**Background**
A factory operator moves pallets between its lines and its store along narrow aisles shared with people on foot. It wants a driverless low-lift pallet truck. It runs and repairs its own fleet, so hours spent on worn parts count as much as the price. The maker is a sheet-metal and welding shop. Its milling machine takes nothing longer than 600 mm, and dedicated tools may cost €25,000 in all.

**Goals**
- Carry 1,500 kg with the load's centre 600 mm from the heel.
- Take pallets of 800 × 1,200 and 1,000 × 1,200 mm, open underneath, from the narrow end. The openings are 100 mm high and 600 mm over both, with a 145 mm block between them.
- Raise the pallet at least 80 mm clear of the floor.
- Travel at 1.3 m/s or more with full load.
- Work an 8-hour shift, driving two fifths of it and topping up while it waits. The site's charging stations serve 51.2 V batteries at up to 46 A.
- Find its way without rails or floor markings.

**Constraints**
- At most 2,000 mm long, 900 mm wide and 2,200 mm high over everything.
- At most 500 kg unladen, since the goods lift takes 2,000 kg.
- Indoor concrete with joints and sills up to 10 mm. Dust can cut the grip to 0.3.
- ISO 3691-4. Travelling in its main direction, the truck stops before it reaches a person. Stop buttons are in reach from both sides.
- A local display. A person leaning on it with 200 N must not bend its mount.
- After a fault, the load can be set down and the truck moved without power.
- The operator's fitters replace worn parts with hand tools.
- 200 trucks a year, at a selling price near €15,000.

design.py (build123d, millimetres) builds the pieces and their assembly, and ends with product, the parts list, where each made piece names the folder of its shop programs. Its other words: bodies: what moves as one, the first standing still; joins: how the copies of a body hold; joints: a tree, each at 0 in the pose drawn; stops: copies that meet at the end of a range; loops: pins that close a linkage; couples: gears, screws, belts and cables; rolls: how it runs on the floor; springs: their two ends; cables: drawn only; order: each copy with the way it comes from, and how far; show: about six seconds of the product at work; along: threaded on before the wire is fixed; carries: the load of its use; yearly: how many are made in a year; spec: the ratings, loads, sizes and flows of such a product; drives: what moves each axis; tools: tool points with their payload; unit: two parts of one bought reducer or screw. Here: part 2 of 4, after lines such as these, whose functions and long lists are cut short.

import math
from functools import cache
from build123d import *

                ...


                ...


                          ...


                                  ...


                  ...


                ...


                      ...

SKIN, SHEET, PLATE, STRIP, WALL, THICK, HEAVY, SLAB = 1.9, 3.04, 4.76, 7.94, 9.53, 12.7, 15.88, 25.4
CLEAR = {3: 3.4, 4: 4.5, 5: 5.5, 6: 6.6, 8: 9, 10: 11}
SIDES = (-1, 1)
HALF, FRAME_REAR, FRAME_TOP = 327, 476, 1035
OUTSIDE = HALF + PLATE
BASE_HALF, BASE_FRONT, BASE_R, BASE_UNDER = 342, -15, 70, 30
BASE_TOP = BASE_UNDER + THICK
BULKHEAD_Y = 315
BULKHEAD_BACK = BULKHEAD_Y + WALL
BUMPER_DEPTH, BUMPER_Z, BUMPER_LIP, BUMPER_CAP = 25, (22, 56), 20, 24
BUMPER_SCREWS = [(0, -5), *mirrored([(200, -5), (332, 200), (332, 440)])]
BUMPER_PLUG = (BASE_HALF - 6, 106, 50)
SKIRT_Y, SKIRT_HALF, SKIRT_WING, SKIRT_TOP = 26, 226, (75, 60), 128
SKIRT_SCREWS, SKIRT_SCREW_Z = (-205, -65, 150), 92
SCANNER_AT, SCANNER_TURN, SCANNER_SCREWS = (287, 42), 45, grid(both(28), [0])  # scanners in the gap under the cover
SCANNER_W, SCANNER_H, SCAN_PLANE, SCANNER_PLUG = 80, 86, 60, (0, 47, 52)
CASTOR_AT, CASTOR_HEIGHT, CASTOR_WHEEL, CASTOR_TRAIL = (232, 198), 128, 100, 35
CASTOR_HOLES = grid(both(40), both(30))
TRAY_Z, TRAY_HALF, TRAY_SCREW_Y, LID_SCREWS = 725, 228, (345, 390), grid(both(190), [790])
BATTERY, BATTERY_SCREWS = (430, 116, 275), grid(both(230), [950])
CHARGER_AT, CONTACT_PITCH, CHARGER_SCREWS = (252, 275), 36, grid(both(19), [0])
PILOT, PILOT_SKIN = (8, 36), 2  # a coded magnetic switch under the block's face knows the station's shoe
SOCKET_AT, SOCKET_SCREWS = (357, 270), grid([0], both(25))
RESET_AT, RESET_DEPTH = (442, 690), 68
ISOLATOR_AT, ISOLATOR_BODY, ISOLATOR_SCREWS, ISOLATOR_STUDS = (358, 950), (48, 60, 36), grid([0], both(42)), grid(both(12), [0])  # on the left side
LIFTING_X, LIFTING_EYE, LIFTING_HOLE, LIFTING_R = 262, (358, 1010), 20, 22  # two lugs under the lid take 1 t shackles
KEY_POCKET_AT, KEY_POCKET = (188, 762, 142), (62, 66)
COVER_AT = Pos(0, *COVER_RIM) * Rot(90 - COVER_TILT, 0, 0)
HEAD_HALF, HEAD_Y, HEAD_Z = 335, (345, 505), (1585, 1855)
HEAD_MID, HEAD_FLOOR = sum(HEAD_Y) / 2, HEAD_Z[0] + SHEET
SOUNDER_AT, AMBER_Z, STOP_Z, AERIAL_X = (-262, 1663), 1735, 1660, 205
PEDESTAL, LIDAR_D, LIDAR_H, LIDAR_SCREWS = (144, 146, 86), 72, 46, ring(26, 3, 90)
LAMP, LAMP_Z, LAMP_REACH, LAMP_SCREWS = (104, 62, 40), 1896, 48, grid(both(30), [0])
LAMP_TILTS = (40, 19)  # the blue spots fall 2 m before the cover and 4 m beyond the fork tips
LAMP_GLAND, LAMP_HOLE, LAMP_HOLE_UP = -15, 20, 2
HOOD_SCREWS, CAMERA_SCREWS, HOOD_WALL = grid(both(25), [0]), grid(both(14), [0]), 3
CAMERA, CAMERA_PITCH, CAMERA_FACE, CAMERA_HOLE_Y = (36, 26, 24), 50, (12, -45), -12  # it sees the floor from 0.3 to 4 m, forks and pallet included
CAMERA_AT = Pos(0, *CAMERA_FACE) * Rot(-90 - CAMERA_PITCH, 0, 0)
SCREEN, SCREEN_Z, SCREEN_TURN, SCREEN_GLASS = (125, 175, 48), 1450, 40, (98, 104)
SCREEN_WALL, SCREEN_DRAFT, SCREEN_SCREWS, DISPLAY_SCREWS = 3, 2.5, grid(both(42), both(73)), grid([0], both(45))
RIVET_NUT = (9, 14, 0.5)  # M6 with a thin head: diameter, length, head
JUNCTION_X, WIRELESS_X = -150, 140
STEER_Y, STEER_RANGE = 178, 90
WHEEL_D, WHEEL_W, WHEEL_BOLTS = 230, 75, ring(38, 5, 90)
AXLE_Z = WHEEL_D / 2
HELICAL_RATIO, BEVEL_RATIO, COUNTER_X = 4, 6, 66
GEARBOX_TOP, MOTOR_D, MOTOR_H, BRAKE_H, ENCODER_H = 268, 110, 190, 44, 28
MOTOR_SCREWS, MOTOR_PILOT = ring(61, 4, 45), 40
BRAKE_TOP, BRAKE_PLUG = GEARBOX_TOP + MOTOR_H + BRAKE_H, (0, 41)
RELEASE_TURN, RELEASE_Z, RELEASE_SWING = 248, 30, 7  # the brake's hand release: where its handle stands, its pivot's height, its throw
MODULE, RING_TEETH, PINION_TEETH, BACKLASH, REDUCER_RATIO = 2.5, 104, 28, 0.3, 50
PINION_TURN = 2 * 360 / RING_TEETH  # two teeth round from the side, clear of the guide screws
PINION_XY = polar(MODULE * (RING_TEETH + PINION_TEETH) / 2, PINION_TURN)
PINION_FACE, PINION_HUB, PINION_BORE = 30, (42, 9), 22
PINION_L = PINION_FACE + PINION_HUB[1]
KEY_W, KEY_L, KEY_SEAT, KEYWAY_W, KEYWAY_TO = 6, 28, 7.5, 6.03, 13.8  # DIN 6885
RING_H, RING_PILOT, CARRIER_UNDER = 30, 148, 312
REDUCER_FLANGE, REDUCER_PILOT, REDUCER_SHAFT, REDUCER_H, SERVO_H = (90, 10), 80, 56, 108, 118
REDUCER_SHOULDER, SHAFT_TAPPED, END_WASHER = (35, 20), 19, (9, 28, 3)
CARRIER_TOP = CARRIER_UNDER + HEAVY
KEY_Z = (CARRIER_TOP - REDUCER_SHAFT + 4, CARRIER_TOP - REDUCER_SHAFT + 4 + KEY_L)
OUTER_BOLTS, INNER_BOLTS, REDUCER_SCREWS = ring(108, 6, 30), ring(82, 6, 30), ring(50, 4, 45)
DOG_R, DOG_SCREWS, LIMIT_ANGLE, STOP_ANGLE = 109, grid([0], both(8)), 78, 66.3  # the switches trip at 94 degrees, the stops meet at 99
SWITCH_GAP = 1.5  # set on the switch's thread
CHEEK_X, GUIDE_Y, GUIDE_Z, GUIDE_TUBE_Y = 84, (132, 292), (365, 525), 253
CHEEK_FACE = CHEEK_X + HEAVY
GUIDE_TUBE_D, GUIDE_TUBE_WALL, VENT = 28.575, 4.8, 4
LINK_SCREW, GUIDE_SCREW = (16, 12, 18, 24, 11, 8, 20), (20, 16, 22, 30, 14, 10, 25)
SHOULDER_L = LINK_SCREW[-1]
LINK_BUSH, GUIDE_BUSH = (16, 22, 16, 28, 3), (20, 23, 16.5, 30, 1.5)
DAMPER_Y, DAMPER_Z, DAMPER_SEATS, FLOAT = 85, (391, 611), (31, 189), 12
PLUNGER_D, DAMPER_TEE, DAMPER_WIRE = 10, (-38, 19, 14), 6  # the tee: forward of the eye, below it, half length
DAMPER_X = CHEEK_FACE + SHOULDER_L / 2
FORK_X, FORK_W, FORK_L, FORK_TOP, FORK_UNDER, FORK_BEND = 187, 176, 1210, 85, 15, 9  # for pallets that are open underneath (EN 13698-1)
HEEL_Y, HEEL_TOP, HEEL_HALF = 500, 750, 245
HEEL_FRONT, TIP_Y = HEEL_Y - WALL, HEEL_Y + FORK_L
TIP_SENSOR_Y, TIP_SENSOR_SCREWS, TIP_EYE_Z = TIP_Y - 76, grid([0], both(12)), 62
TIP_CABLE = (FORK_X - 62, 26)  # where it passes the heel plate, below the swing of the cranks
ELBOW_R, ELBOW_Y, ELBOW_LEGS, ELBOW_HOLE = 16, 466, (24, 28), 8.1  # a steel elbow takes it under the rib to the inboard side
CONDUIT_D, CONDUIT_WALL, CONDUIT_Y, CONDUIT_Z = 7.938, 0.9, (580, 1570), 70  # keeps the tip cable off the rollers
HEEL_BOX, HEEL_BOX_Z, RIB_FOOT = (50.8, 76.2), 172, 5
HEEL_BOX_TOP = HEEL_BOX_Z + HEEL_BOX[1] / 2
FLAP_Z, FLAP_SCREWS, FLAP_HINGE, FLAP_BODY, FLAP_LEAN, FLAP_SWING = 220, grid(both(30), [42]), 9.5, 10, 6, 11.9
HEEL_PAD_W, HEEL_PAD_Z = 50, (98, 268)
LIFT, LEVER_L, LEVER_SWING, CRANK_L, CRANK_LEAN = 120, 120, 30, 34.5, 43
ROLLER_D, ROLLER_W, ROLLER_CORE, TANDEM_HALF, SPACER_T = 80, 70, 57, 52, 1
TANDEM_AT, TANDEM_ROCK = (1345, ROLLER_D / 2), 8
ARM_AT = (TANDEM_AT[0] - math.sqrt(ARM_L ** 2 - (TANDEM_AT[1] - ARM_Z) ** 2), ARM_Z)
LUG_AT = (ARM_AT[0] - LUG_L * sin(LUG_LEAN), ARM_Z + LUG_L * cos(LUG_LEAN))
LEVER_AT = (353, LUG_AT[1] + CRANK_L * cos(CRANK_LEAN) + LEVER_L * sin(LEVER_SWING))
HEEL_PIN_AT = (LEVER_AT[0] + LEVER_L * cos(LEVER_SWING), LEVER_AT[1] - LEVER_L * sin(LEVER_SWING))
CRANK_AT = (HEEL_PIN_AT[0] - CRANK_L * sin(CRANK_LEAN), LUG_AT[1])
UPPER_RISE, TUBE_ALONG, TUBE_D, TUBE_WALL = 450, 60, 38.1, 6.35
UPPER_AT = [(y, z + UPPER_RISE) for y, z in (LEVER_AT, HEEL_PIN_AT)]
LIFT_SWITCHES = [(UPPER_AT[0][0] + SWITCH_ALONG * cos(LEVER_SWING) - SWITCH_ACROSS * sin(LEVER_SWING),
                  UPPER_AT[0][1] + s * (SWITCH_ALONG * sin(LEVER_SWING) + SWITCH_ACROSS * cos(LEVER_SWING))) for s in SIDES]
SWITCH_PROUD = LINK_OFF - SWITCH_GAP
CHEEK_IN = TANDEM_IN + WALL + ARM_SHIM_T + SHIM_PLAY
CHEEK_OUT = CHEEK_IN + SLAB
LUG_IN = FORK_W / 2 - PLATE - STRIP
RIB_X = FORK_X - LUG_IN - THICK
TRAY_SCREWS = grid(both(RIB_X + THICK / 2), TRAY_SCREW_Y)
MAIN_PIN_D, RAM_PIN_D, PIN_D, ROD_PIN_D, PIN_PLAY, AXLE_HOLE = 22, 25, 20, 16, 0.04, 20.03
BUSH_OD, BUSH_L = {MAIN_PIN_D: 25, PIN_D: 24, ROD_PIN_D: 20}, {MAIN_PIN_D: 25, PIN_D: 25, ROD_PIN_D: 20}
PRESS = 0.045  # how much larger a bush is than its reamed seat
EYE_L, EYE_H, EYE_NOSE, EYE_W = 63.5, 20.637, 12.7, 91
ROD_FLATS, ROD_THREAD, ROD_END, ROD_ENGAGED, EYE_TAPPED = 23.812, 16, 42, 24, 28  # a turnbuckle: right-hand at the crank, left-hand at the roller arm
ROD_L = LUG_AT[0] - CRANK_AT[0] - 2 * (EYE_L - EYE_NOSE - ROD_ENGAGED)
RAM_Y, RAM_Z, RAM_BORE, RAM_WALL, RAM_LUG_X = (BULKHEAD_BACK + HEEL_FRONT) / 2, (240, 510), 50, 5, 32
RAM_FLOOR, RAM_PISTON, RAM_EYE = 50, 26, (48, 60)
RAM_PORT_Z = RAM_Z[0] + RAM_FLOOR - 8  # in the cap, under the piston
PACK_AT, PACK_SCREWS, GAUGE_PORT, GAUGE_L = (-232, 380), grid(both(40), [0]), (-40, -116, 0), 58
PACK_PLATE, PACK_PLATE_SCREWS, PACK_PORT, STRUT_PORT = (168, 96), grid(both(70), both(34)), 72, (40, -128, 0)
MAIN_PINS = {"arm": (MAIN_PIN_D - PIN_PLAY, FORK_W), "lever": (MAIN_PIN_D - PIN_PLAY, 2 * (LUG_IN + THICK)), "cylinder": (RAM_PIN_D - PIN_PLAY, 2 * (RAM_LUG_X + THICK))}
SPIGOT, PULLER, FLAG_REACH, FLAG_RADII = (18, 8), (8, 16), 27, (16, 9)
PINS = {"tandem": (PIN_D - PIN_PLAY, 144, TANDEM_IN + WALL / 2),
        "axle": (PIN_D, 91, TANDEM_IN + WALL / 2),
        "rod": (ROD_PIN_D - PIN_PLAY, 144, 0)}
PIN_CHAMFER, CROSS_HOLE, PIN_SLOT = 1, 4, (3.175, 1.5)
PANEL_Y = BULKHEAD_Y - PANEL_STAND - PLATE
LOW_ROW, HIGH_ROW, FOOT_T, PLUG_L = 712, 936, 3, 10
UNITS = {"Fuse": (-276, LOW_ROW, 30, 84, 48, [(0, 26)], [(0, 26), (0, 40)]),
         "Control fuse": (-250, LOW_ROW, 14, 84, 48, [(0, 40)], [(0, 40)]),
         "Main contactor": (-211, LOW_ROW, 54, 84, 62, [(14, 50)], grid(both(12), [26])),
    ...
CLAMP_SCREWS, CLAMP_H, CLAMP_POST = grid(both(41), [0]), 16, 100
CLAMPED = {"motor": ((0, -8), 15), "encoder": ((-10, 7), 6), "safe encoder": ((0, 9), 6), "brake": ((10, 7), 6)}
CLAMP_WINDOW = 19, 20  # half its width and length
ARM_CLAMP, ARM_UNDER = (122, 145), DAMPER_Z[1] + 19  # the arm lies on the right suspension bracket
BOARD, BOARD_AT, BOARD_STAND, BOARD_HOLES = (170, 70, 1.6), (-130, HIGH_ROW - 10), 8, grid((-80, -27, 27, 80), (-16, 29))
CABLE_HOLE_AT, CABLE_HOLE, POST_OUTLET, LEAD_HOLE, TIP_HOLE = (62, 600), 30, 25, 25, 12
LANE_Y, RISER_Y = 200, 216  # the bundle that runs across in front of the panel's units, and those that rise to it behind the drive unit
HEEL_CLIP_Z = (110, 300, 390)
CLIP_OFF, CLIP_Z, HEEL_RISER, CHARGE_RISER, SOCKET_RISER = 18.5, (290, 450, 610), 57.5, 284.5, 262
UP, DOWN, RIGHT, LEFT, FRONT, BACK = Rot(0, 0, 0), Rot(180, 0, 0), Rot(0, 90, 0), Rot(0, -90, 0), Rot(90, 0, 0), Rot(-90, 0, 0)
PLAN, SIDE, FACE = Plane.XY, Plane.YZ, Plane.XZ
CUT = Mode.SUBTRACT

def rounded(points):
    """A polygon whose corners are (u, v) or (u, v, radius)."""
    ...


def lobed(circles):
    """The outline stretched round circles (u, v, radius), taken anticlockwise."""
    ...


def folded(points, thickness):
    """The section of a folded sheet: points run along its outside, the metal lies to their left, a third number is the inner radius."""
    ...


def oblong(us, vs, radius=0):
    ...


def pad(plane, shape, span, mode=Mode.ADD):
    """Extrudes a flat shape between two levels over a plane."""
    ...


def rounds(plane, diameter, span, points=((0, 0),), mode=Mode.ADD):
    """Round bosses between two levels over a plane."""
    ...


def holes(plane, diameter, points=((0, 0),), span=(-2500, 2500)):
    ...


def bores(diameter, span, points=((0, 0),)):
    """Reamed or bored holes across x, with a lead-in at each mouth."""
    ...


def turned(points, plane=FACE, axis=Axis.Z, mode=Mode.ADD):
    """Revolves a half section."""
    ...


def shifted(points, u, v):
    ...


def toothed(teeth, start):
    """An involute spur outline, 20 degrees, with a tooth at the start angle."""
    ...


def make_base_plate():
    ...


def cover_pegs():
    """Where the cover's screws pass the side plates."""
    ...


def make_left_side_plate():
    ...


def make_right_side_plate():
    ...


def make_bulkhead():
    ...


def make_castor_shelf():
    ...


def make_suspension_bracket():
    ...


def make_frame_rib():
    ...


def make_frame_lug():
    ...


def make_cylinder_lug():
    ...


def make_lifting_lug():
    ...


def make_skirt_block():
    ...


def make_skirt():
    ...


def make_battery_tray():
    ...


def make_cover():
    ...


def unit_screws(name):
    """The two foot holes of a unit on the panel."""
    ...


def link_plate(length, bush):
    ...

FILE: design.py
def make_heel_plate():
    with BuildPart() as plate:
        inner, outer, notch, shoulder = FORK_X - FORK_W / 2 - 50, FORK_X + FORK_W / 2 + 8, EYE_W / 2 + 5, HEEL_BOX_TOP + 6
        pad(FACE, rounded(mirrored([(inner - 20, 40, 10), (inner, FORK_UNDER), (FORK_X - notch, FORK_UNDER), (FORK_X - notch, 78, 4), (FORK_X + notch, 78, 4), (FORK_X + notch, FORK_UNDER),
                                    (outer, FORK_UNDER), (outer, shoulder, 10), (HEEL_HALF, shoulder + 12, 20), (HEEL_HALF, HEEL_TOP, 30)])), (-WALL, 0))  # it keeps 25 from the posts
        holes(FACE, TIP_HOLE, [(0, FLAP_Z + 42)])
        holes(FACE, ELBOW_HOLE, mirrored([TIP_CABLE]))
        holes(FACE, 5, shifted(FLAP_SCREWS, 0, FLAP_Z))
    return plate.part


def make_heel_box():
    with BuildPart() as box:
        depth, height = HEEL_BOX
        pad(SIDE, oblong(both(depth / 2), both(height / 2), 2 * PLATE), both(LUG_IN))
        pad(SIDE, oblong(both(depth / 2 - PLATE), both(height / 2 - PLATE), PLATE), both(LUG_IN), CUT)
        holes(PLAN, VENT, span=(-height, 0))  # lets the air out in welding and stoving
    return box.part


def make_heel_elbow():
    with BuildPart() as tube:
        back, inboard = (ELBOW_R + leg for leg in ELBOW_LEGS)
        with BuildLine() as path:
            FilletPolyline((0, back, 0), (0, 0, 0), (-inboard, 0, 0), radius=ELBOW_R)
        with BuildSketch(FACE.offset(-back)):
            Circle(CONDUIT_D / 2)
            Circle(CONDUIT_D / 2 - CONDUIT_WALL, mode=CUT)
        sweep(path=path.line)
    return tube.part


def make_heel_pad():  # the pallet's stop
    with BuildPart() as block:
        pad(FACE, oblong(both(HEEL_PAD_W / 2), HEEL_PAD_Z, 8), (-HEAVY, 0))
    return block.part


def heel_backing(top, slope):
    """A plate that backs one web of a fork over its whole depth, and carries the heel pin."""
    with BuildPart() as plate:
        nose = HEEL_PIN_AT[0] - 22
        pad(SIDE, rounded([(nose, HEEL_PIN_AT[1] - 16, 20), (HEEL_FRONT - RIB_FOOT, FORK_UNDER), (HEEL_FRONT, FORK_UNDER), (HEEL_FRONT, top + slope), (nose, top, 10)]), (0, THICK))
        bores(MAIN_PIN_D, (0, THICK), [HEEL_PIN_AT])
    return plate.part


def make_heel_rib():
    with BuildPart() as plate:
        add(heel_backing(UPPER_AT[1][1] + 22, 15))
        holes(SIDE, LINK_SCREW[1], [UPPER_AT[1]])
    return plate.part


def make_heel_lug():
    with BuildPart() as plate:
        add(heel_backing(HEEL_BOX_TOP + 5, 0))
        holes(SIDE, 6, [(HEEL_PIN_AT[0], HEEL_PIN_AT[1] + FLAG_REACH)])
    return plate.part


def make_bell_crank():
    with BuildPart() as crank:
        lean = CRANK_LEAN - LEVER_SWING
        rod = (LEVER_L - CRANK_L * sin(lean), -CRANK_L * cos(lean))
        pad(SIDE, lobed([(0, 0, 22), (*rod, 15.5), (LEVER_L, 0, 22), (TUBE_ALONG, 0, 30)]), both(SLAB / 2))  # it keeps 6 from the heel plate's and the bulkhead's welds
        bores(BUSH_OD[MAIN_PIN_D], both(SLAB / 2), grid((0, LEVER_L), [0]))
        bores(BUSH_OD[ROD_PIN_D], both(SLAB / 2), [rod])
        holes(SIDE, TUBE_D + 0.3, [(TUBE_ALONG, 0)])
    return crank.part


def make_cross_tube():
    with BuildPart() as tube:
        rounds(SIDE, TUBE_D, both(FORK_X + CHEEK_OUT - 3))
        holes(SIDE, TUBE_D - 2 * TUBE_WALL)
    return tube.part


def make_upper_link():
    return link_plate(LEVER_L, LINK_BUSH)


def make_push_rod():
    with BuildPart() as rod:
        end = [(0, 0), (ROD_THREAD / 2 - 1.5, 0), (ROD_THREAD / 2, 1.5), (ROD_THREAD / 2, ROD_END), (ROD_FLATS / 2 - 1, ROD_END), (ROD_FLATS / 2 + 3, ROD_END + 4)]
        turned([*end, *((r, ROD_L - z) for r, z in reversed(end))])
        pad(PLAN, hexagon(ROD_FLATS), (0, ROD_L), Mode.INTERSECT)
    return rod.part


def make_rod_eye():
    with BuildPart() as eye:
        pad(SIDE, oblong((-EYE_NOSE, EYE_L - EYE_NOSE), both(EYE_H / 2)), both(EYE_W / 2))
        bores(ROD_PIN_D, both(EYE_W / 2))
        holes(PLAN, CROSS_HOLE)
        holes(FACE, ROD_THREAD, span=(EYE_NOSE - EYE_L, EYE_NOSE - EYE_L + EYE_TAPPED))
        holes(FACE, ROD_THREAD - 2, span=(EYE_NOSE - EYE_L, EYE_NOSE - EYE_L + EYE_TAPPED + 3.2))
    return eye.part


def make_left_hand_rod_eye():
    return make_rod_eye()


def make_roller_arm_cheek():
    with BuildPart() as cheek:
        tandem, lug = shifted([TANDEM_AT, LUG_AT], -ARM_AT[0], -ARM_AT[1])
        pad(SIDE, lobed([(-4, 0, 20), (10, 0, 20), (*tandem, 20), (*lug, 14)]), both(SLAB / 2))
        for pin, at in ((MAIN_PIN_D, (0, 0)), (PIN_D, tandem), (ROD_PIN_D, lug)):
            bores(BUSH_OD[pin], both(SLAB / 2), [at])
    return cheek.part


def make_roller_arm_bridge():
    with BuildPart() as bridge:
        pad(PLAN, oblong(both(CHEEK_IN), (17, 37)), both(THICK / 2))
    return bridge.part


def make_tandem_plate():
    with BuildPart() as plate:
        pad(SIDE, oblong(both(TANDEM_HALF + 19), both(18), 14), both(WALL / 2))
        bores(PIN_D, both(WALL / 2))
        bores(AXLE_HOLE, both(WALL / 2), grid(both(TANDEM_HALF), [0]))
        holes(PLAN, CROSS_HOLE, grid([0], (-TANDEM_HALF, 0, TANDEM_HALF)))
    return plate.part


def pin_section(kind):
    radius, half = PINS[kind][0] / 2, PINS[kind][1] / 2
    return [(0, -half), (radius - PIN_CHAMFER, -half), (radius, PIN_CHAMFER - half), (radius, half - PIN_CHAMFER), (radius - PIN_CHAMFER, half), (0, half)]


def pivot_pin(kind):
    with BuildPart() as pin:
        diameter, length, cross = PINS[kind]
        turned(pin_section(kind))
        holes(SIDE, CROSS_HOLE, [(0, cross)])
        pad(PLAN, oblong(both(diameter), both(PIN_SLOT[0] / 2)), (-length / 2, PIN_SLOT[1] - length / 2), CUT)
    return pin.part


def main_pin(kind):
    """The shoulder under the flag lies on z = 0."""
    with BuildPart() as pin:
        radius, length, (spigot, top) = MAIN_PINS[kind][0] / 2, MAIN_PINS[kind][1], SPIGOT
        turned([(0, -length), (radius - PIN_CHAMFER, -length), (radius, PIN_CHAMFER - length), (radius, 0), (spigot / 2, 0), (spigot / 2, top - 0.5), (spigot / 2 - 0.5, top), (0, top)])
        holes(PLAN, PULLER[0], span=(top - PULLER[1], top))
    return pin.part


def make_pin_flag():
    with BuildPart() as flag:
        pad(PLAN, lobed([(0, 0, FLAG_RADII[0]), (FLAG_REACH, 0, FLAG_RADII[1])]), (0, PLATE))
        holes(PLAN, SPIGOT[0] + 0.2)
        with Locations((FLAG_REACH, 0, PLATE)):
            CounterSinkHole(CLEAR[6] / 2, 6.75, counter_sink_angle=90)
    return flag.part


def make_arm_pin(): return main_pin("arm")
def make_lever_pin(): return main_pin("lever")
def make_cylinder_pin(): return main_pin("cylinder")
def make_tandem_pin(): return pivot_pin("tandem")
def make_roller_axle(): return pivot_pin("axle")
def make_rod_pin(): return pivot_pin("rod")


# ---------------------------------------------------------------- standard parts
def hexagon(flats):
    return rounded(ring(flats / 2 / cos(30), 6))


KEYS = {3: 2.5, 4: 3, 5: 4, 6: 5, 8: 6, 10: 8}


@cache
def make_screw(kind, size, length):
    with BuildPart() as screw:
        r, tip = size / 2, min(0.6, 0.12 * size)
        shank = [(0, -length), (r - tip, -length), (r, tip - length)]
        if kind == "ISO4762":
            head, top = {3: 5.5, 4: 7, 5: 8.5, 6: 10, 8: 13, 10: 16}[size] / 2, size
            turned([*shank, (r, 0), (head, 0), (head, 0.9 * top), (0.89 * head, top), (0, top)])
        elif kind == "ISO7380":
            head, top = {4: 7.6, 5: 9.5, 6: 10.5, 8: 14, 10: 17.5}[size] / 2, 0.55 * size
            turned([*shank, (r, 0), (head, 0), (head, 0.15 * top), (0.9 * head, 0.4 * top), (0.42 * head, top), (0, top)])
        else:
            head, top = 1.12 * size, 0
            turned([*shank, (r, r - head), (head, 0), (0, 0)])
        pad(PLAN, hexagon(KEYS[size] * (1 if kind == "ISO4762" else 0.72)), (top - 0.4 * size, top), CUT)
    return screw.part


def make_nut(size, flats, height, collar=0):
    with BuildPart() as nut:
        pad(PLAN, hexagon(flats), (0, height))
        if collar:
            rounds(PLAN, flats - 1, (height, height + collar))
        holes(PLAN, size)
    return nut.part


def make_sleeve(bore, outside, length):
    with BuildPart() as sleeve:
        rounds(PLAN, outside, sorted((0, length)))
        holes(PLAN, bore)
    return sleeve.part


def make_grommet(hole, wall):
    with BuildPart() as grommet:
        bore, groove = hole / 2 - 2, hole / 2
        turned([(bore, -2), (groove + 2.5, -2, 1.5), (groove + 2.5, 0), (groove, 0), (groove, wall), (groove + 0.9, wall), (groove - 0.5, wall + 2.5), (bore, wall + 2.5)])
    return grommet.part


def make_tube_grommet():
    with BuildPart() as grommet:
        seat = CONDUIT_D / 2 - 0.12  # it is stretched over the tube
        turned([(seat, -4), (seat + 1.3, -4), (seat + 1.3, 2, 1), (2.4, 2, 0.8), (2.4, 0), (seat, 0)])
    return grommet.part


def make_blanking_plug(hole):
    with BuildPart() as plug:
        r = hole / 2
        turned([(0, 2), (r + 2, 1.2, 0.8), (r + 2, 0), (r, 0), (r, -PLATE), (r + 0.6, -PLATE), (r - 0.6, -PLATE - 2.5), (r - 2, -PLATE - 2.5), (r - 2, 0), (0, 0)])
    return plug.part


def make_bush(pin):
    with BuildPart() as bush:
        bore, seat, length = pin / 2, (BUSH_OD[pin] + PRESS) / 2, BUSH_L[pin]
        turned([(bore, 0), (seat - 0.4, 0), (seat, 1), (seat, length - 1), (seat - 0.4, length), (bore, length)])
    return bush.part


def make_flanged_bush(inside, outside, length, flange, thickness):
    with BuildPart() as bush:
        bore, seat, end = inside / 2 + 0.015, (outside + PRESS) / 2, length - thickness
        turned([(bore, -thickness), (flange / 2, -thickness), (flange / 2, 0), (seat, 0), (seat, end - 0.6), (seat - 0.6, end), (bore + 0.6, end), (bore, end - 0.6)])
    return bush.part


def make_spring_pin(size, length):  # as fitted, without its slit; free, it is 0.5 larger
    return make_sleeve(0.6 * size, size + PRESS, length)


def make_rivet_nut():  # without the bulge that setting raises behind the wall
    with BuildPart() as nut:
        diameter, length, head = RIVET_NUT
        turned([(3, -length), (diameter / 2, -length), (diameter / 2, 0), (diameter / 2 + 0.75, 0), (diameter / 2 + 0.75, head), (3, head)])
    return nut.part


def make_cable_clip():
    with BuildPart() as clip:
        pad(FACE, oblong(both(10), both(10), 2), (0, 2))
        pad(PLAN, oblong(both(3), (-CLIP_OFF, -2)), both(4))
        rounds(PLAN, 20, both(4), [(0, -CLIP_OFF)])
        holes(PLAN, 16, [(0, -CLIP_OFF)])
    return clip.part


def make_cable_clamp():
    with BuildPart() as clamp:
        pad(PLAN, oblong(both(CLAMP_SCREWS[1][0] + 7), both(22), 14), (0, CLAMP_H))
        pad(PLAN, oblong(*(both(half - 0.5) for half in CLAMP_WINDOW), 8), (-4, 0))  # its collar lines the arm's window
        for at, diameter in CLAMPED.values():
            holes(PLAN, diameter, [at])
        holes(PLAN, CLEAR[4], CLAMP_SCREWS)
    return clamp.part


def make_clamp_post():
    with BuildPart() as spacer:
        pad(PLAN, hexagon(13), (0, CLAMP_POST))
        rounds(PLAN, 6, (-10, 0))
        holes(PLAN, 4, span=(CLAMP_POST - 12, CLAMP_POST))
    return spacer.part


def make_shoulder_screw(shoulder, size, length, head, height, key, grip):
    with BuildPart() as screw:
        r, top = shoulder / 2 - 0.01, grip + height
        turned([(0, -length), (size / 2 - 1, -length), (size / 2, 1 - length), (size / 2, 0), (r, 0), (r, grip), (head / 2, grip), (head / 2, top - 1), (head / 2 - 1, top), (0, top)])
        pad(PLAN, hexagon(key), (top - 6, top), CUT)
    return screw.part


def make_key():
    with BuildPart() as key:
        pad(PLAN, oblong((KEY_SEAT, KEY_SEAT + KEY_W), both(KEY_W / 2)), (0, KEY_L))
    return key.part


def make_lid_knob():
    with BuildPart() as knob:
        turned([(0, -12), (3, -12), (3, 0), (9, 0), (9, 6), (15, 9, 2), (15, 20, 4), (0, 20)])
        holes(PLAN, 9, ring(17.5, 7), (5, 21))
    return knob.part


# ---------------------------------------------------------------- bought running gear
def about_axle(points):
    """Revolves (x, radius) about the wheel's axle."""
    turned(points, PLAN, Axis.X)


def make_drive_tyre():
    with BuildPart() as tyre:
        about_axle([(-WHEEL_W / 2, 92), (WHEEL_W / 2, 92), (WHEEL_W / 2 - 2, AXLE_Z, 7), (2 - WHEEL_W / 2, AXLE_Z, 7)])
    return tyre.part


def make_drive_rim():
    with BuildPart() as rim:
        about_axle([(10, 22.52), (22, 22.52), (22, 78, 5), (WHEEL_W / 2, 84), (WHEEL_W / 2, 92), (-WHEEL_W / 2, 92), (-WHEEL_W / 2, 84), (10, 76, 10)])
        holes(SIDE, CLEAR[10], WHEEL_BOLTS)
    return rim.part


GEAR_Z, MOTOR_GLAND, ENCODER_PLUGS, SERVO_PLUGS = (243, 259), (0, -67, 196), grid(both(10), [0]), ring(15, 3, 180)
INPUT_R = COUNTER_X / (1 + HELICAL_RATIO)


def make_gearbox_housing():
    with BuildPart() as housing:
        rounds(PLAN, 248, (WHEEL_D + 6, GEARBOX_TOP))
        pad(SIDE, rounded([(-72, AXLE_Z - 70, 62), (72, AXLE_Z - 70, 62), (58, WHEEL_D + 6), (-58, WHEEL_D + 6)]), (44, 104))
        holes(PLAN, 2 * (COUNTER_X - INPUT_R) + 2, [(COUNTER_X, 0)], (GEAR_Z[0] - 0.5, GEAR_Z[1] + 0.5))
        holes(PLAN, 2 * INPUT_R + 0.1, span=(GEAR_Z[0] - 0.5, GEARBOX_TOP))
        holes(PLAN, MOTOR_PILOT + 0.04, span=(GEARBOX_TOP - 4.5, GEARBOX_TOP))
        holes(PLAN, 22.05, [(COUNTER_X, 0)], (AXLE_Z, GEAR_Z[0]))
        holes(SIDE, 124, [(0, AXLE_Z)], (54, 93))
        holes(SIDE, 45.05, [(0, AXLE_Z)], (44, 100))
        holes(PLAN, 8, OUTER_BOLTS, (GEARBOX_TOP - 20, GEARBOX_TOP))
        holes(PLAN, 6, MOTOR_SCREWS, (GEARBOX_TOP - 8, GEARBOX_TOP))
    return housing.part


def make_gearbox_input():
    with BuildPart() as pinion:
        rounds(PLAN, 2 * INPUT_R, (GEAR_Z[0], GEARBOX_TOP - 5))
        holes(PLAN, 19.03, span=(GEAR_Z[0] + 3, GEARBOX_TOP))
        pad(PLAN, oblong((7.5, 10), both(7)), (GEAR_Z[0] + 3, GEARBOX_TOP - 5))
    return pinion.part


def make_gearbox_countershaft():
    with BuildPart() as shaft:
        wheel = COUNTER_X - INPUT_R - 0.3
        turned([(0, AXLE_Z + 42), (7, AXLE_Z + 42), (10, AXLE_Z + 60), (10, AXLE_Z + 64), (11, AXLE_Z + 64), (11, GEAR_Z[0]), (wheel, GEAR_Z[0]), (wheel, GEAR_Z[1]), (0, GEAR_Z[1])])
    return shaft.part


def make_gearbox_output():
    with BuildPart() as shaft:
        about_axle([(11, 0), (11, 21.5), (12, 22.5), (22, 22.5), (22, 50), (42, 50), (42, 22.5), (80, 22.5), (80, 42), (COUNTER_X + 7.4, 42), (COUNTER_X + 10.4, 60), (92.5, 60), (92.5, 22.5), (99, 22.5), (99, 0)])
        holes(SIDE, 10, WHEEL_BOLTS, (22, 42))
    return shaft.part


def make_traction_motor():
    with BuildPart() as motor:
        r = MOTOR_D / 2
        ribs = [p for z in range(30, 160, 16) for p in ((r, z), (r - 4, z + 1), (r - 4, z + 7), (r, z + 8))]
        turned([(10.03, -4), (MOTOR_PILOT / 2, -4), (MOTOR_PILOT / 2, 0), (68, 0), (68, 10), (r, 10), *ribs, (r, MOTOR_H), (10.03, MOTOR_H), (10.03, 168), (29.6, 168), (29.6, 22), (10.03, 22)])
        pad(PLAN, oblong(both(18), (-79, -50), 8), (135, 178))
        rounds(PLAN, 22, (178, MOTOR_GLAND[2]), [MOTOR_GLAND[:2]])
        holes(PLAN, CLEAR[6], MOTOR_SCREWS, (0, 10))
    return motor.part


def make_traction_rotor():
    with BuildPart() as rotor:
        top = MOTOR_H + BRAKE_H + 12
        turned([(0, -20), (9.5, -20), (9.5, -5), (10, -5), (10, 23), (29, 23), (29, 167), (10, 167), (10, top), (0, top)])
        pad(PLAN, oblong((7.5, 10), both(8)), (-20, -5), CUT)
    return rotor.part


def make_traction_brake():
    with BuildPart() as brake:
        turned([(10.2, 0), (52, 0), (52, 7), (46, 7), (46, 14), (52, 14), (52, BRAKE_H, 3), (10.2, BRAKE_H)])
        rounds(PLAN, 11, (BRAKE_H, BRAKE_H + 12), [BRAKE_PLUG])
        for span in ((-57, -50), (50, 57)):
            rounds(Plane(Rot(0, 0, RELEASE_TURN) * FRONT), 6, span, [(0, RELEASE_Z)])
        holes(PLAN, 6, CLAMP_SCREWS, (BRAKE_H - 12, BRAKE_H))
    return brake.part


def make_brake_release():  # the cams and the catch that holds it thrown are inside the brake
    with BuildPart() as lever:
        rounds(PLAN, 111, both(6))
        holes(PLAN, 107)
        pad(PLAN, oblong((-60, -7), both(60)), both(6), CUT)
        holes(FACE, 6.1)
        pad(PLAN, oblong((54.5, 70), both(5)), both(6))
        rounds(PLAN, 8, (6, 60), [(65, 0)])
        add(Pos(65, 0, 66) * Solid.make_sphere(9))
    return lever.part


def make_traction_encoder():
    with BuildPart() as encoder:
        turned([(10.2, 0), (29, 0), (29, ENCODER_H, 4), (0, ENCODER_H), (0, 14), (10.2, 14)])
        rounds(PLAN, 12, (ENCODER_H, ENCODER_H + 12), ENCODER_PLUGS)
    return encoder.part


def make_slewing_gear():
    with BuildPart() as outer:
        pad(PLAN, toothed(RING_TEETH, 180 / RING_TEETH), (2, RING_H - 2))
        rounds(PLAN, 241, (0, RING_H))
        turned([(0, 0), (95, 0), (95, 12), (99, 17), (95, 22), (95, RING_H), (0, RING_H)], mode=CUT)
        holes(PLAN, CLEAR[8], OUTER_BOLTS)
        holes(PLAN, 14, OUTER_BOLTS, (RING_H - 9, RING_H))
        holes(PLAN, 5, shifted(DOG_SCREWS, -DOG_R, 0), (RING_H - 12, RING_H))
    return outer.part


def make_slewing_inner_ring():
    with BuildPart() as inner:
        top = CARRIER_UNDER - GEARBOX_TOP
        turned([(70, 5), (94.95, 5), (94.95, 12), (98.95, 17), (94.95, 22), (94.95, top), (RING_PILOT / 2, top), (RING_PILOT / 2, top + 3), (RING_PILOT / 2 - 1, top + 4), (70, top + 4)])
        holes(PLAN, 8, INNER_BOLTS, (top - 22, top))
    return inner.part


def clipped_square(half, clip):
    return rounded([(u * a, v * b) for u, v in ((1, 1), (-1, 1), (-1, -1), (1, -1)) for a, b in ((half, half - clip), (half - clip, half))[::u * v]])


def make_steering_reducer():
    with BuildPart() as reducer:
        pad(PLAN, oblong(both(REDUCER_FLANGE[0] / 2), both(REDUCER_FLANGE[0] / 2), 6), (0, REDUCER_FLANGE[1]))
        rounds(PLAN, REDUCER_PILOT, (-3, REDUCER_H))
        holes(PLAN, REDUCER_SHOULDER[0] + 0.05)
        holes(PLAN, 44, span=(24, REDUCER_H))
        holes(PLAN, CLEAR[6], REDUCER_SCREWS)
    return reducer.part


def make_steering_shaft():
    with BuildPart() as shaft:
        end, r, collar, shoulder = -REDUCER_SHAFT, PINION_BORE / 2 - 0.005, REDUCER_SHOULDER[0] / 2, -REDUCER_SHOULDER[1]
        turned([(0, end), (r - 1, end), (r, end + 1), (r, shoulder), (collar, shoulder), (collar, 24.3), (21.5, 24.3), (21.5, REDUCER_H - 8), (7.3, REDUCER_H - 8), (7.3, REDUCER_H - 32), (0, REDUCER_H - 32)])
        pad(PLAN, oblong((KEY_SEAT, PINION_BORE), both(KEY_W / 2)), [z - CARRIER_TOP for z in KEY_Z], CUT)
        holes(PLAN, 8, span=(end, end + SHAFT_TAPPED))
    return shaft.part


def make_steering_motor():
    with BuildPart() as motor:
        pad(PLAN, clipped_square(30, 17), (0, SERVO_H - 26))
        rounds(PLAN, 56, (SERVO_H - 26, SERVO_H))
        holes(PLAN, 14.05, span=(0, SERVO_H - 10))
        holes(PLAN, 31, span=(12, 82))
        rounds(PLAN, 13, (SERVO_H, SERVO_H + 12), SERVO_PLUGS)
    return motor.part


def make_steering_rotor():
    with BuildPart() as rotor:
        turned([(0, -30), (7, -30), (7, 12.5), (15, 12.5), (15, 81.5), (7, 81.5), (7, SERVO_H - 12), (0, SERVO_H - 12)])
    return rotor.part


def damper_eye(z):
    rounds(SIDE, 28, both(SHOULDER_L / 2 - 0.5), [(0, z)])
    holes(SIDE, LINK_SCREW[0] + 0.03, [(0, z)])


def make_damper_body():
    with BuildPart() as body:
        seat, gland, (forward, level, half) = DAMPER_SEATS[0], PLUNGER_D / 2 + 0.03, DAMPER_TEE
        turned([(0, 10), (9, 10), (9, seat - 5), (27, seat - 5), (27, seat), (15.5, seat), (15.5, 138, 2), (gland, 138), (gland, 110 + FLOAT), (11.03, 110 + FLOAT), (11.03, 100 - FLOAT), (0, 100 - FLOAT)])
        rounds(FACE, 11, (0, -forward), [(0, level)])  # G1/8 port
        rounds(SIDE, 13, both(half), [(forward, level)])
        damper_eye(0)
    return body.part


def make_damper_rod():
    with BuildPart() as rod:
        seat, eye, r = DAMPER_SEATS[1], DAMPER_Z[1] - DAMPER_Z[0], PLUNGER_D / 2
        turned([(0, 100), (11, 100), (11, 110), (r, 110), (r, seat - 8), (15.5, seat - 8), (15.5, seat), (27, seat), (27, seat + 5), (r, seat + 5), (r, eye - 10), (0, eye - 10)])
        damper_eye(eye)
    return rod.part


def make_damper_spring():
    with BuildPart() as spring:
        length, wire = DAMPER_SEATS[1] - DAMPER_SEATS[0], DAMPER_WIRE
        with BuildLine():
            coil = Helix((length - wire) / 12, length - wire, 21, (0, 0, wire / 2))
        with BuildSketch(Plane(coil @ 0, z_dir=coil % 0)):
            Circle(wire / 2)
        sweep(is_frenet=True)
    return spring.part


def make_castor_plate():
    with BuildPart() as plate:
        pad(PLAN, oblong(both(51), both(42), 10), (CASTOR_HEIGHT - 6, CASTOR_HEIGHT))
        turned([(0, 102), (12, 102), (12, 105), (8, 105), (8, 113), (32, 113, 2), (32, CASTOR_HEIGHT - 6), (0, CASTOR_HEIGHT - 6)])
        holes(PLAN, CLEAR[8], CASTOR_HOLES)
    return plate.part


def make_castor_fork():
    with BuildPart() as fork:
        axle = (CASTOR_TRAIL, CASTOR_WHEEL / 2)
        rounds(PLAN, 66, (105.05, 112.95))
        for span in ((-25, -20), (20, 25)):
            pad(SIDE, rounded([(-20, 106), (axle[0] - 8, axle[1] - 16, 12), (axle[0] + 20, axle[1] - 10, 12), (20, 106)]), span)
        rounds(SIDE, 15, both(28), [axle])
        holes(PLAN, 16.05, span=(104, 114))
    return fork.part


def make_castor_wheel():
    with BuildPart() as wheel:
        about_axle([(-19.7, 7.53), (19.7, 7.53), (19.7, 16), (10, 20), (10, 34), (18, 38), (18, CASTOR_WHEEL / 2, 5), (-18, CASTOR_WHEEL / 2, 5), (-18, 38), (-10, 34), (-10, 20), (-19.7, 16)])
    return wheel.part


def make_load_roller_core():
    with BuildPart() as core:
        half = ROLLER_W / 2
        about_axle(mirrored([(half - 14, 20), (half - 14, 23.492), (half, 23.492), (half, ROLLER_CORE / 2)]))  # M7 seats for two 6204 bearings
    return core.part


def make_load_roller():
    with BuildPart() as tread:
        about_axle(mirrored([(ROLLER_W / 2, ROLLER_CORE / 2), (ROLLER_W / 2, ROLLER_D / 2, 4)]))
    return tread.part

def make_cylinder_barrel():
    with BuildPart() as barrel:
        top, r, port = RAM_FLOOR + RAM_PISTON + LIFT, RAM_BORE / 2, RAM_PORT_Z - RAM_Z[0]
        turned([(0, 15), (r + RAM_WALL, 24), (r + RAM_WALL, top + 30, 3), (16.03, top + 30), (16.03, top), (r, top), (r, RAM_FLOOR), (r - 5, RAM_FLOOR), (r - 5, port - 5), (0, port - 5)])
        rounds(SIDE, RAM_EYE[0], both(RAM_EYE[1] / 2))
        holes(SIDE, RAM_PIN_D)
        rounds(SIDE, 17, (-46, -r - 2), [(0, port)])  # G1/4 port with a hose-burst valve, into the sump under the piston
        holes(SIDE, 8, [(0, port)], (-46, 0))
        holes(PLAN, 3, [(r - 4, 0)], (top, top + 30))  # the rod side breathes through a sintered plug
    return barrel.part


def make_cylinder_rod():
    with BuildPart() as rod:
        eye, r, crown_z = RAM_Z[1] - RAM_Z[0], RAM_BORE / 2 - 0.03, RAM_FLOOR + RAM_PISTON
        turned([(0, RAM_FLOOR), (r, RAM_FLOOR), (r, crown_z), (16, crown_z), (16, eye - 15), (0, eye - 15)])
        rounds(SIDE, RAM_EYE[0], both(RAM_EYE[1] / 2), [(0, eye)])
        holes(SIDE, RAM_PIN_D, [(0, eye)])
    return rod.part


PACK_PLUGS = [(-20, -134, 160), (0, -134, 160), (20, -134, 160), (0, -160, 30)]


def make_power_pack():
    with BuildPart() as pack:
        pad(PLAN, oblong(both(55), (-116, 0), 6), both(30))
        rounds(PLAN, 112, (-220, -30), [(0, -59)])
        rounds(PLAN, 102, (30, 190), [(0, -59)])
        fillet([*pack.faces().sort_by(Axis.Z)[0].edges(), *pack.faces().sort_by(Axis.Z)[-1].edges()], 14)
        pad(PLAN, oblong(both(30), (-150, -98), 8), (90, 150))  # pump contactor
        rounds(FACE, 38, (116, 178))  # lowering valve
        rounds(FACE, 8, (178, 184))
        rounds(FACE, 22, (184, 194))  # its knob lets the load down without power
        for x, y, z in PACK_PLUGS:
            rounds(PLAN, 13, (z - 16, z), [(x, y)])
        rounds(SIDE, 19, (55, PACK_PORT + 9), [(-40, 0)])  # elbow in the G1/4 port
        rounds(FACE, 15, (10, 40), [(PACK_PORT, 0)])
        rounds(FACE, 14, (116, -STRUT_PORT[1]), [STRUT_PORT[::2]])  # second port of the lift line, for the dampers
        holes(FACE, 12, [GAUGE_PORT[::2]], (-GAUGE_PORT[1] - 14, -GAUGE_PORT[1]))  # third port, M12 x 1.5 (ISO 6149), for the pressure sensor
        holes(FACE, 10, PACK_SCREWS, (0, 18))
    return pack.part


def make_pressure_sensor():
    with BuildPart() as sensor:
        turned([(0, -11), (6, -11), (6, 0), (9.5, 0), (9.5, GAUGE_L - 12, 2), (6, GAUGE_L - 12), (6, GAUGE_L), (0, GAUGE_L)])
        pad(PLAN, hexagon(22), (0, 9))
    return sensor.part


# ---------------------------------------------------------------- bought electrics
BATTERY_PLUGS = [(-1, 30, 75), (-1, 30, 100), (-1, 30, 125), (1, 28, 75), (1, 28, 100), (1, 45, 30), (1, 45, 52)]


def make_battery():
    with BuildPart() as battery:
        width, depth, height = BATTERY
        pad(PLAN, oblong(both(width / 2), (0, depth), 5), (0, height))
        pad(FACE, oblong(both(242), [BATTERY_SCREWS[0][1] - TRAY_Z + z for z in both(16)], 6), (-5, 0))
        holes(FACE, CLEAR[8], shifted(BATTERY_SCREWS, 0, -TRAY_Z))
        for x in both(120):
            pad(SIDE, folded(mirrored([(45, height), (45, height + 28, 6)]), 7).moved(Pos(depth / 2, 0)), (x - 9, x + 9))
        for side, y, z in BATTERY_PLUGS:
            rounds(SIDE, 18, sorted((side * width / 2, side * (width / 2 + PLUG_L))), [(y, z)])
    return battery.part


def make_unit(name):
    with BuildPart() as unit:
        width, height, depth, upper, lower = UNITS[name][2:]
        pad(PLAN, oblong(both(width / 2), both(height / 2 + 20), 3), (0, FOOT_T))
        pad(PLAN, oblong(both(width / 2), both(height / 2), 3), (FOOT_T, depth))
        if name in ("Traction drive", "Steering drive", "Navigation computer", "Converter"):
            for x in range(10 - width // 2, width // 2 - 8, 12):
                pad(PLAN, oblong((x, x + 3), both(height / 2 - 6)), (depth, depth + 8))
        elif name.endswith("contactor"):
            rounds(PLAN, 44, (depth, depth + 14))
        else:
            pad(PLAN, oblong(both(max(width / 2 - 6, 4)), both(height / 2 - 14), 2), (depth, depth + 3))
        for points, span in ((upper, (-height / 2 - PLUG_L, -height / 2)), (lower, (height / 2, height / 2 + PLUG_L))):
            for across, out, *diameter in points:
                rounds(FACE, max([12, *diameter]), span, [(across, out)])
        holes(PLAN, CLEAR[4], unit_screws(name))
    return unit.part


def make_isolator():
    with BuildPart() as isolator:
        width, height, depth = ISOLATOR_BODY
        pad(SIDE, oblong(both(width / 2), both(height / 2), 3), (0, depth))
        pad(SIDE, oblong(both(width / 2 + 6), both(height / 2 + 21), 8), (-4, 0))
        rounds(SIDE, 46, (-11, -4))
        pad(SIDE, oblong(both(6), both(24), 4), (-26, -11))
        rounds(SIDE, 12, (depth, depth + PLUG_L), ISOLATOR_STUDS)
        holes(SIDE, CLEAR[5], ISOLATOR_SCREWS)
    return isolator.part


JUNCTION_PLUGS = [(-45, 14), (-45, -14), (-15, 14), (15, 14), (15, -14), (45, 14), (45, -14)]
HEAD_BOX_H = 40


def make_head_box(half, plugs, inlet):
    with BuildPart() as box:
        pad(PLAN, oblong(both(half), both(49), 4), (0, FOOT_T))
        pad(PLAN, oblong(both(half), both(34), 4), (FOOT_T, HEAD_BOX_H))
        rounds(PLAN, 12, (HEAD_BOX_H, HEAD_BOX_H + PLUG_L), plugs)
        rounds(SIDE, 15, sorted((inlet * half, inlet * (half + PLUG_L))), [(0, 30)])
        holes(PLAN, CLEAR[3], grid([0], both(42)))
    return box.part


def make_bumper():
    with BuildPart() as bumper:
        def horseshoe(out): return rounded(mirrored([(BASE_HALF + out, FRAME_REAR + (out < 1)), (BASE_HALF + out, BASE_FRONT - out, BASE_R + out)]))
        pad(PLAN, horseshoe(BUMPER_DEPTH), BUMPER_Z)
        fillet([e for e in bumper.edges() if e.center().Z in BUMPER_Z and e.center().Y < FRAME_REAR - 1] or bumper.edges(), 12)
        pad(PLAN, horseshoe(0.5), (BASE_UNDER, BUMPER_Z[1]), CUT)
        pad(PLAN, horseshoe(-BUMPER_LIP), BUMPER_Z, CUT)
        edge = BASE_HALF + BUMPER_DEPTH
        seam = oblong(both(edge + 1), (BUMPER_Z[0] - 1, BUMPER_Z[1] + 1)) - oblong(both(edge - 1), (BUMPER_Z[0] + 1, BUMPER_Z[1] - 1), 11)
        pad(FACE, seam, (BUMPER_CAP - FRAME_REAR, BUMPER_CAP + 1.5 - FRAME_REAR), CUT)  # the end caps' seam
        rounds(SIDE, 9, (BUMPER_PLUG[0], BASE_HALF + 2), [BUMPER_PLUG[1:]])
        holes(PLAN, CLEAR[6], BUMPER_SCREWS)
    return bumper.part


def make_safety_scanner():
    with BuildPart() as scanner:
        pad(PLAN, oblong(both(SCANNER_W / 2), both(SCANNER_W / 2), 12), (0, 45))
        turned([(0, 45), (30, 45), (35, 76), (37, 76), (37, SCANNER_H, 4), (0, SCANNER_H)])
        rounds(PLAN, 16, (15, SCANNER_PLUG[2]), [SCANNER_PLUG[:2]])
        holes(PLAN, 5, SCANNER_SCREWS, (0, 10))
    return scanner.part


def make_lidar():
    with BuildPart() as lidar:
        r = LIDAR_D / 2
        turned([(0, -12), (6, -12), (6, 0), (r, 0), (r, 16), (r - 2, 17), (r - 3, 36), (r - 1, 37), (r - 1, LIDAR_H, 5), (0, LIDAR_H)])
        holes(PLAN, 5, LIDAR_SCREWS, (0, 11))
    return lidar.part


LENSES = grid(both(25), [-4])


def make_spot_lamp():
    with BuildPart() as lamp:
        width, height, depth = LAMP
        pad(PLAN, oblong(both(width / 2), both(height / 2), 12), both(depth / 2))
        holes(PLAN, 44, LENSES, (depth / 2 - 4, depth / 2))
        for x in (-36, -24, 24, 36):
            pad(PLAN, oblong((x - 3, x + 3), both(height)), (-depth / 2, 6 - depth / 2), CUT)
        rounds(PLAN, 10, (-depth / 2 - 4, -depth / 2), [(0, LAMP_GLAND)])
        for span in ((-width / 2, 10 - width / 2), (width / 2 - 10, width / 2)):
            holes(SIDE, 6, span=span)
    return lamp.part


def make_spot_lens():
    with BuildPart() as lens:
        turned([(0, 0), (22, 0), (22, 7, 6), (5, 12, 20), (0, 12)])
    return lens.part


def make_reset_button():
    with BuildPart() as button:
        add(make_panel_fitting(KNOB_HEAD))
        rounds(PLAN, 18, (-RESET_DEPTH, -FITTING_DEPTH))
    return button.part


def make_panel_fitting(head):
    """A 22 mm fitting with the given section of its head."""
    with BuildPart() as fitting:
        turned([(0, -FITTING_DEPTH), (11, -FITTING_DEPTH), (11, 0), *head])
    return fitting.part


AMBER_HEAD = [(15, 0), (15, 4), (13, 4), (13, 20, 10), (0, 20)]
STOP_HEAD = [(15, 0), (15, 8), (11, 8), (11, 15), (20, 17), (20, 27, 7), (0, 29)]
FLAT_HEAD = [(14, 0), (14, 3, 1.5), (9, 3), (9, 2), (0, 2)]
KNOB_HEAD = [(16, 0), (16, 10, 2), (12, 10), (12, 20, 4), (0, 20)]
FITTING_DEPTH = 34


def make_aerial():
    with BuildPart() as aerial:
        turned([(0, -12), (5, -12), (5, 0), (8, 0), (8, 12), (6, 14), (6, 35), (4, 145, 3), (0, 145)])
    return aerial.part


def make_load_camera():
    with BuildPart() as camera:
        width, height, depth = CAMERA
        pad(PLAN, oblong(both(width / 2), both(height / 2), 4), (-depth, 0))
        rounds(PLAN, 18, (0, 2))
        rounds(PLAN, 11, (-depth - PLUG_L, -depth))
        holes(PLAN, 3, CAMERA_SCREWS, (-7, 0))
    return camera.part


def make_display():
    with BuildPart() as display:
        pad(PLAN, oblong(both(55), both(66), 4), (0, SCREEN[2] - 4))
        pad(PLAN, oblong(both(SCREEN_GLASS[0] / 2), both(SCREEN_GLASS[1] / 2), 3), (SCREEN[2] - 4, SCREEN[2] - 1))
        holes(PLAN, 4, DISPLAY_SCREWS, (0, 9))
        holes(PLAN, 30, [(-14, 0)], (0, 16))
    return display.part


def make_proximity_switch():
    with BuildPart() as switch:
        turned([(0, 0), (6, 0), (6, 36), (4, 38), (4, 42), (0, 42)])
    return switch.part


def make_pilot_switch():
    with BuildPart() as switch:
        rounds(PLAN, PILOT[0], (-PILOT[1], 0))
    return switch.part


def make_tip_sensor():
    with BuildPart() as sensor:
        pad(PLAN, oblong(both(9), both(20), 2), (-30, 0))
        rounds(FACE, 13, (-24, 26), [(0, TIP_EYE_Z + PLATE - FORK_TOP)])
        holes(PLAN, 4, TIP_SENSOR_SCREWS, (-10, 0))
    return sensor.part


def make_flap_switch():
    with BuildPart() as switch:
        pad(FACE, oblong(both(40), (8, 54), 4), (-FLAP_BODY, 0))
        for span in ((-34, -25.3), (25.3, 34)):
            pad(SIDE, rounded([(3, 10), (3, -7, 3), (FLAP_HINGE + 5.5, -7, 5), (FLAP_HINGE + 5.5, 10)]), span)
        rounds(SIDE, 5, both(30), [(FLAP_HINGE, 0)])
        holes(FACE, CLEAR[5], FLAP_SCREWS)
    return switch.part


def make_pallet_flap():
    with BuildPart() as flap:
        pad(FACE, rounded(mirrored([(60, -120, 10), (60, -12, 8), (25, -12, 3), (25, 24, 4)])), (-6, -3))
        rounds(SIDE, 11, both(25))
        holes(SIDE, 5.1)
    return flap.part


def make_charging_socket():
    with BuildPart() as socket:
        turned([(0, -30), (18.5, -30), (18.5, 0), (31, 0), (31, 4), (19, 4), (19, 12, 2), (13, 12), (13, 3), (0, 3)])
        holes(PLAN, CLEAR[4], [(v, u) for u, v in SOCKET_SCREWS])
    return socket.part


# ---------------------------------------------------------------- places
def outward(side): return RIGHT if side > 0 else LEFT
def handed(side): return Rot(0, 0, 0 if side > 0 else 180)
def across(x, point): return Pos(x, *point)
def upright(y, point): return Pos(point[0], y, point[1])
def lying(z, point): return Pos(*point, z)
def plate_x(side, inner, thickness): return inner if side > 0 else -inner - thickness
def spot(place, *point): return tuple((place * Pos(*point)).position)
def flag_seat(x, point, out, toward): return Plane((x, *point), x_dir=toward, z_dir=(out, 0, 0)).location


XP, XN, YP, YN, ZP, ZN = (1, 0, 0), (-1, 0, 0), (0, 1, 0), (0, -1, 0), (0, 0, 1), (0, 0, -1)
STEER_AT, SERVO_AT = Pos(0, STEER_Y, 0), Pos(0, STEER_Y, 0) * lying(CARRIER_TOP, PINION_XY)
WHEEL_AT, MOTOR_AT = Pos(0, STEER_Y, AXLE_Z), Pos(0, STEER_Y, GEARBOX_TOP)
PINION_AXIS = STEER_AT * lying(0, PINION_XY) * Rot(0, 0, PINION_TURN)
PINION_AT, RING_TOP = PINION_AXIS * Pos(0, 0, CARRIER_TOP - REDUCER_SHOULDER[1] - PINION_L), GEARBOX_TOP + RING_H
LIMIT_FACE = RING_TOP + WALL + SWITCH_GAP
CASTORS = [Pos(s * CASTOR_AT[0], CASTOR_AT[1], 0) for s in SIDES]
DAMPERS = [Pos(s * DAMPER_X, DAMPER_Y, DAMPER_Z[1]) * Rot(0, 180, 0) for s in SIDES]
FORKS = [s * FORK_X for s in SIDES]
PAIRS = grid(FORKS, SIDES)
ROLLERS = [(x, (TANDEM_AT[0] + s * TANDEM_HALF, TANDEM_AT[1])) for x, s in PAIRS]
LEVER = Pos(0, *LEVER_AT) * Rot(-LEVER_SWING, 0, 0)
EYE_REACH = EYE_L - EYE_NOSE
CRANK_EYES, ARM_EYES = ([across(x, p) * turn for x in FORKS] for p, turn in ((CRANK_AT, UP), (LUG_AT, DOWN)))
LEVER_FLAGS = [flag_seat(s * (FORK_X + LUG_IN + THICK), p, s, ZP) for p in (LEVER_AT, HEEL_PIN_AT) for s in SIDES]
ARM_FLAGS = [flag_seat(s * (FORK_X - FORK_W / 2), ARM_AT, -s, YN) for s in SIDES]
RAM_FLAGS = [flag_seat(-RAM_LUG_X - THICK, (RAM_Y, z), -1, toward) for z, toward in zip(RAM_Z, (ZN, ZP))]
FLAGS = LEVER_FLAGS + ARM_FLAGS + RAM_FLAGS
HEAD_AT = Pos(0, HEAD_MID, 0)
LOAD_CAMERA = HEAD_AT * Pos(0, 0, HEAD_Z[0]) * CAMERA_AT * Pos(0, 0, -HOOD_WALL)
LAMP_FEET = [HEAD_AT * handed(-s) * Pos(0, -PEDESTAL[1] / 2, LAMP_Z) for s in SIDES]
LAMPS = [foot * Pos(0, -LAMP_REACH, 0) * Rot(90 + tilt, 0, 0) for foot, tilt in zip(LAMP_FEET, LAMP_TILTS)]
AMBERS, STOPS = ([Pos(s * HEAD_HALF, HEAD_MID, z) * outward(s) for s in SIDES] for z in (AMBER_Z, STOP_Z))
SOUNDER, KEY_SWITCH = upright(HEAD_Y[0], SOUNDER_AT) * FRONT, COVER_AT * Pos(*KEY_POCKET_AT)
RESET, ISOLATOR = across(OUTSIDE, RESET_AT) * RIGHT, across(-OUTSIDE, ISOLATOR_AT)
CONTACTS = [across(OUTSIDE + 14, (CHARGER_AT[0], CHARGER_AT[1] + z)) * RIGHT for z in both(CONTACT_PITCH / 2)]
PACK, BATTERY_AT = upright(BULKHEAD_Y - WALL, PACK_AT), Pos(0, BULKHEAD_BACK, TRAY_Z)
PILOT_AT, GAUGE = across(OUTSIDE + 14 - PILOT_SKIN, CHARGER_AT) * RIGHT, PACK * Pos(*GAUGE_PORT) * FRONT
RELEASE_AT = MOTOR_AT * Pos(0, 0, MOTOR_H + RELEASE_Z) * Rot(0, 0, RELEASE_TURN)
CLAMPS = [STEER_AT * Pos(0, 0, BRAKE_TOP + CLAMP_POST), lying(ARM_UNDER + SHEET, ARM_CLAMP)]
ELBOWS = [Pos(s * TIP_CABLE[0], ELBOW_Y, TIP_CABLE[1]) * Rot(0, 90 - 90 * s, 0) for s in SIDES]
ELBOW_MOUTHS = [at * end for end in (Pos(0, ELBOW_R + ELBOW_LEGS[0], 0) * BACK, Pos(-ELBOW_R - ELBOW_LEGS[1], 0, 0) * LEFT) for at in ELBOWS]
PIVOT_SHIMS = [*(across(s * (RIB_X + THICK), p) * outward(s) for p in (LEVER_AT, HEEL_PIN_AT) for s in SIDES), *(across(x + s * LUG_IN, ARM_AT) * outward(-s) for x, s in PAIRS)]
GUIDE_SEATS = [Pos(s * CHEEK_FACE, y, z) * outward(s) for y in GUIDE_Y for s in SIDES for z in GUIDE_Z]
BOARD_PLACE = upright(PANEL_Y - BOARD_STAND, BOARD_AT) * FRONT
JUNCTION, WIRELESS = (Pos(x, HEAD_MID, HEAD_FLOOR) for x in (JUNCTION_X, WIRELESS_X))
LIMITS = [STEER_AT * lying(LIMIT_FACE, polar(DOG_R, a)) for a in both(LIMIT_ANGLE)]
LIFT_SENSORS = [across(RIB_X + THICK + SWITCH_PROUD, p) * LEFT for p in LIFT_SWITCHES]
SCANNERS = [Pos(s * SCANNER_AT[0], SCANNER_AT[1], BASE_TOP) * Rot(0, 0, s * SCANNER_TURN) for s in SIDES]
TIP_SENSORS = [Pos(x, TIP_SENSOR_Y, FORK_TOP - PLATE) for x in FORKS]
CLIPS = [*(Pos(s * HEEL_RISER, HEEL_FRONT, z) for s in SIDES for z in HEEL_CLIP_Z), *(Pos(s * HALF, LANE_Y, z) * Rot(0, 0, -90 * s) for s in SIDES for z in CLIP_Z),
         Pos(CHARGE_RISER, BULKHEAD_Y, CLIP_Z[1]), Pos(SOCKET_RISER, BULKHEAD_BACK, CLIP_Z[1]) * handed(-1)]
CAP, BUTTON, SUNK = "ISO4762", "ISO7380", "ISO10642"


def copies(places, piece): return [place * piece for place in places]
def mounted(name): return upright(PANEL_Y, UNITS[name][:2]) * FRONT * make_unit(name)


if __name__ == "__main__":
    bush, rod_bush, lock_nut = make_bush(MAIN_PIN_D), make_bush(ROD_PIN_D), make_nut(ROD_THREAD, 24, 8)
    shoulder_screw, ring_nut, proximity_switch = make_shoulder_screw(*LINK_SCREW), make_nut(22, 27, 5), make_proximity_switch()
    assembly = Compound(children=[
        Pos(0, 0, BASE_UNDER) * make_base_plate(),  # Base plate-1
        Pos(0, BULKHEAD_Y, 0) * make_bulkhead(),  # Bulkhead-1
        Pos(-OUTSIDE, 0, 0) * make_left_side_plate(),  # Left side plate-1
        Pos(HALF, 0, 0) * make_right_side_plate(),  # Right side plate-1
        *copies([CASTORS[0] * Pos(0, 0, CASTOR_HEIGHT + WALL) * Rot(0, 180, 0), CASTORS[1] * Pos(0, 0, CASTOR_HEIGHT)], make_castor_shelf()),  # Castor shelf
        *copies([Pos(plate_x(s, CHEEK_X, HEAVY), 0, 0) for s in SIDES], make_suspension_bracket()),  # Suspension bracket
        *copies([Pos(plate_x(s, RIB_X, THICK), 0, 0) for s in SIDES], make_frame_rib()),  # Frame rib
        *copies([across(s * (FORK_X + LUG_IN + THICK / 2), LEVER_AT) for s in SIDES], make_frame_lug()),  # Frame lug
        *copies([Pos(s * (RAM_LUG_X + THICK / 2), RAM_Y, z) * turn for z, turn in zip(RAM_Z, (UP, DOWN)) for s in SIDES], make_cylinder_lug()),  # Cylinder lug
        *copies([across(s * LIFTING_X, LIFTING_EYE) for s in SIDES], make_lifting_lug()),  # Lifting lug
        *copies([Pos(x, SKIRT_Y + SKIN, BASE_TOP) for x in SKIRT_SCREWS], make_skirt_block()),  # Skirt block
        make_battery_tray(),  # Battery tray-1
        *copies([lying(TRAY_Z, p) for p in TRAY_SCREWS], make_screw(SUNK, 6, 12)),  # Tray screw
        Pos(0, SKIRT_Y, 0) * make_skirt(),  # Skirt-1
        *copies([Pos(x, SKIRT_Y, SKIRT_SCREW_Z) * FRONT for x in SKIRT_SCREWS], make_screw(BUTTON, 8, 12)),  # Skirt screw
        make_bumper(),  # Bumper-1
        *copies([lying(BUMPER_Z[0], p) * DOWN for p in BUMPER_SCREWS], make_screw(BUTTON, 6, 20)),  # Bumper screw
        *copies(SCANNERS, make_safety_scanner()),  # Safety scanner
        *copies([at * lying(-THICK, p) * DOWN for at in SCANNERS for p in SCANNER_SCREWS], make_screw(BUTTON, 5, 20)),  # Scanner screw
        *copies(CASTORS, make_castor_plate()),  # Castor plate
        *copies(CASTORS, make_castor_fork()),  # Castor fork
        *copies([at * Pos(0, CASTOR_TRAIL, CASTOR_WHEEL / 2) for at in CASTORS], make_castor_wheel()),  # Castor wheel
        *copies([at * lying(CASTOR_HEIGHT - 6, p) * DOWN for at in CASTORS for p in CASTOR_HOLES], make_screw(CAP, 8, 16)),  # Castor screw
        COVER_AT * make_cover(),  # Cover-1
        *copies([across(s * OUTSIDE, p) * outward(s) for s in SIDES for p in cover_pegs()], make_screw(BUTTON, 5, 16)),  # Cover screw
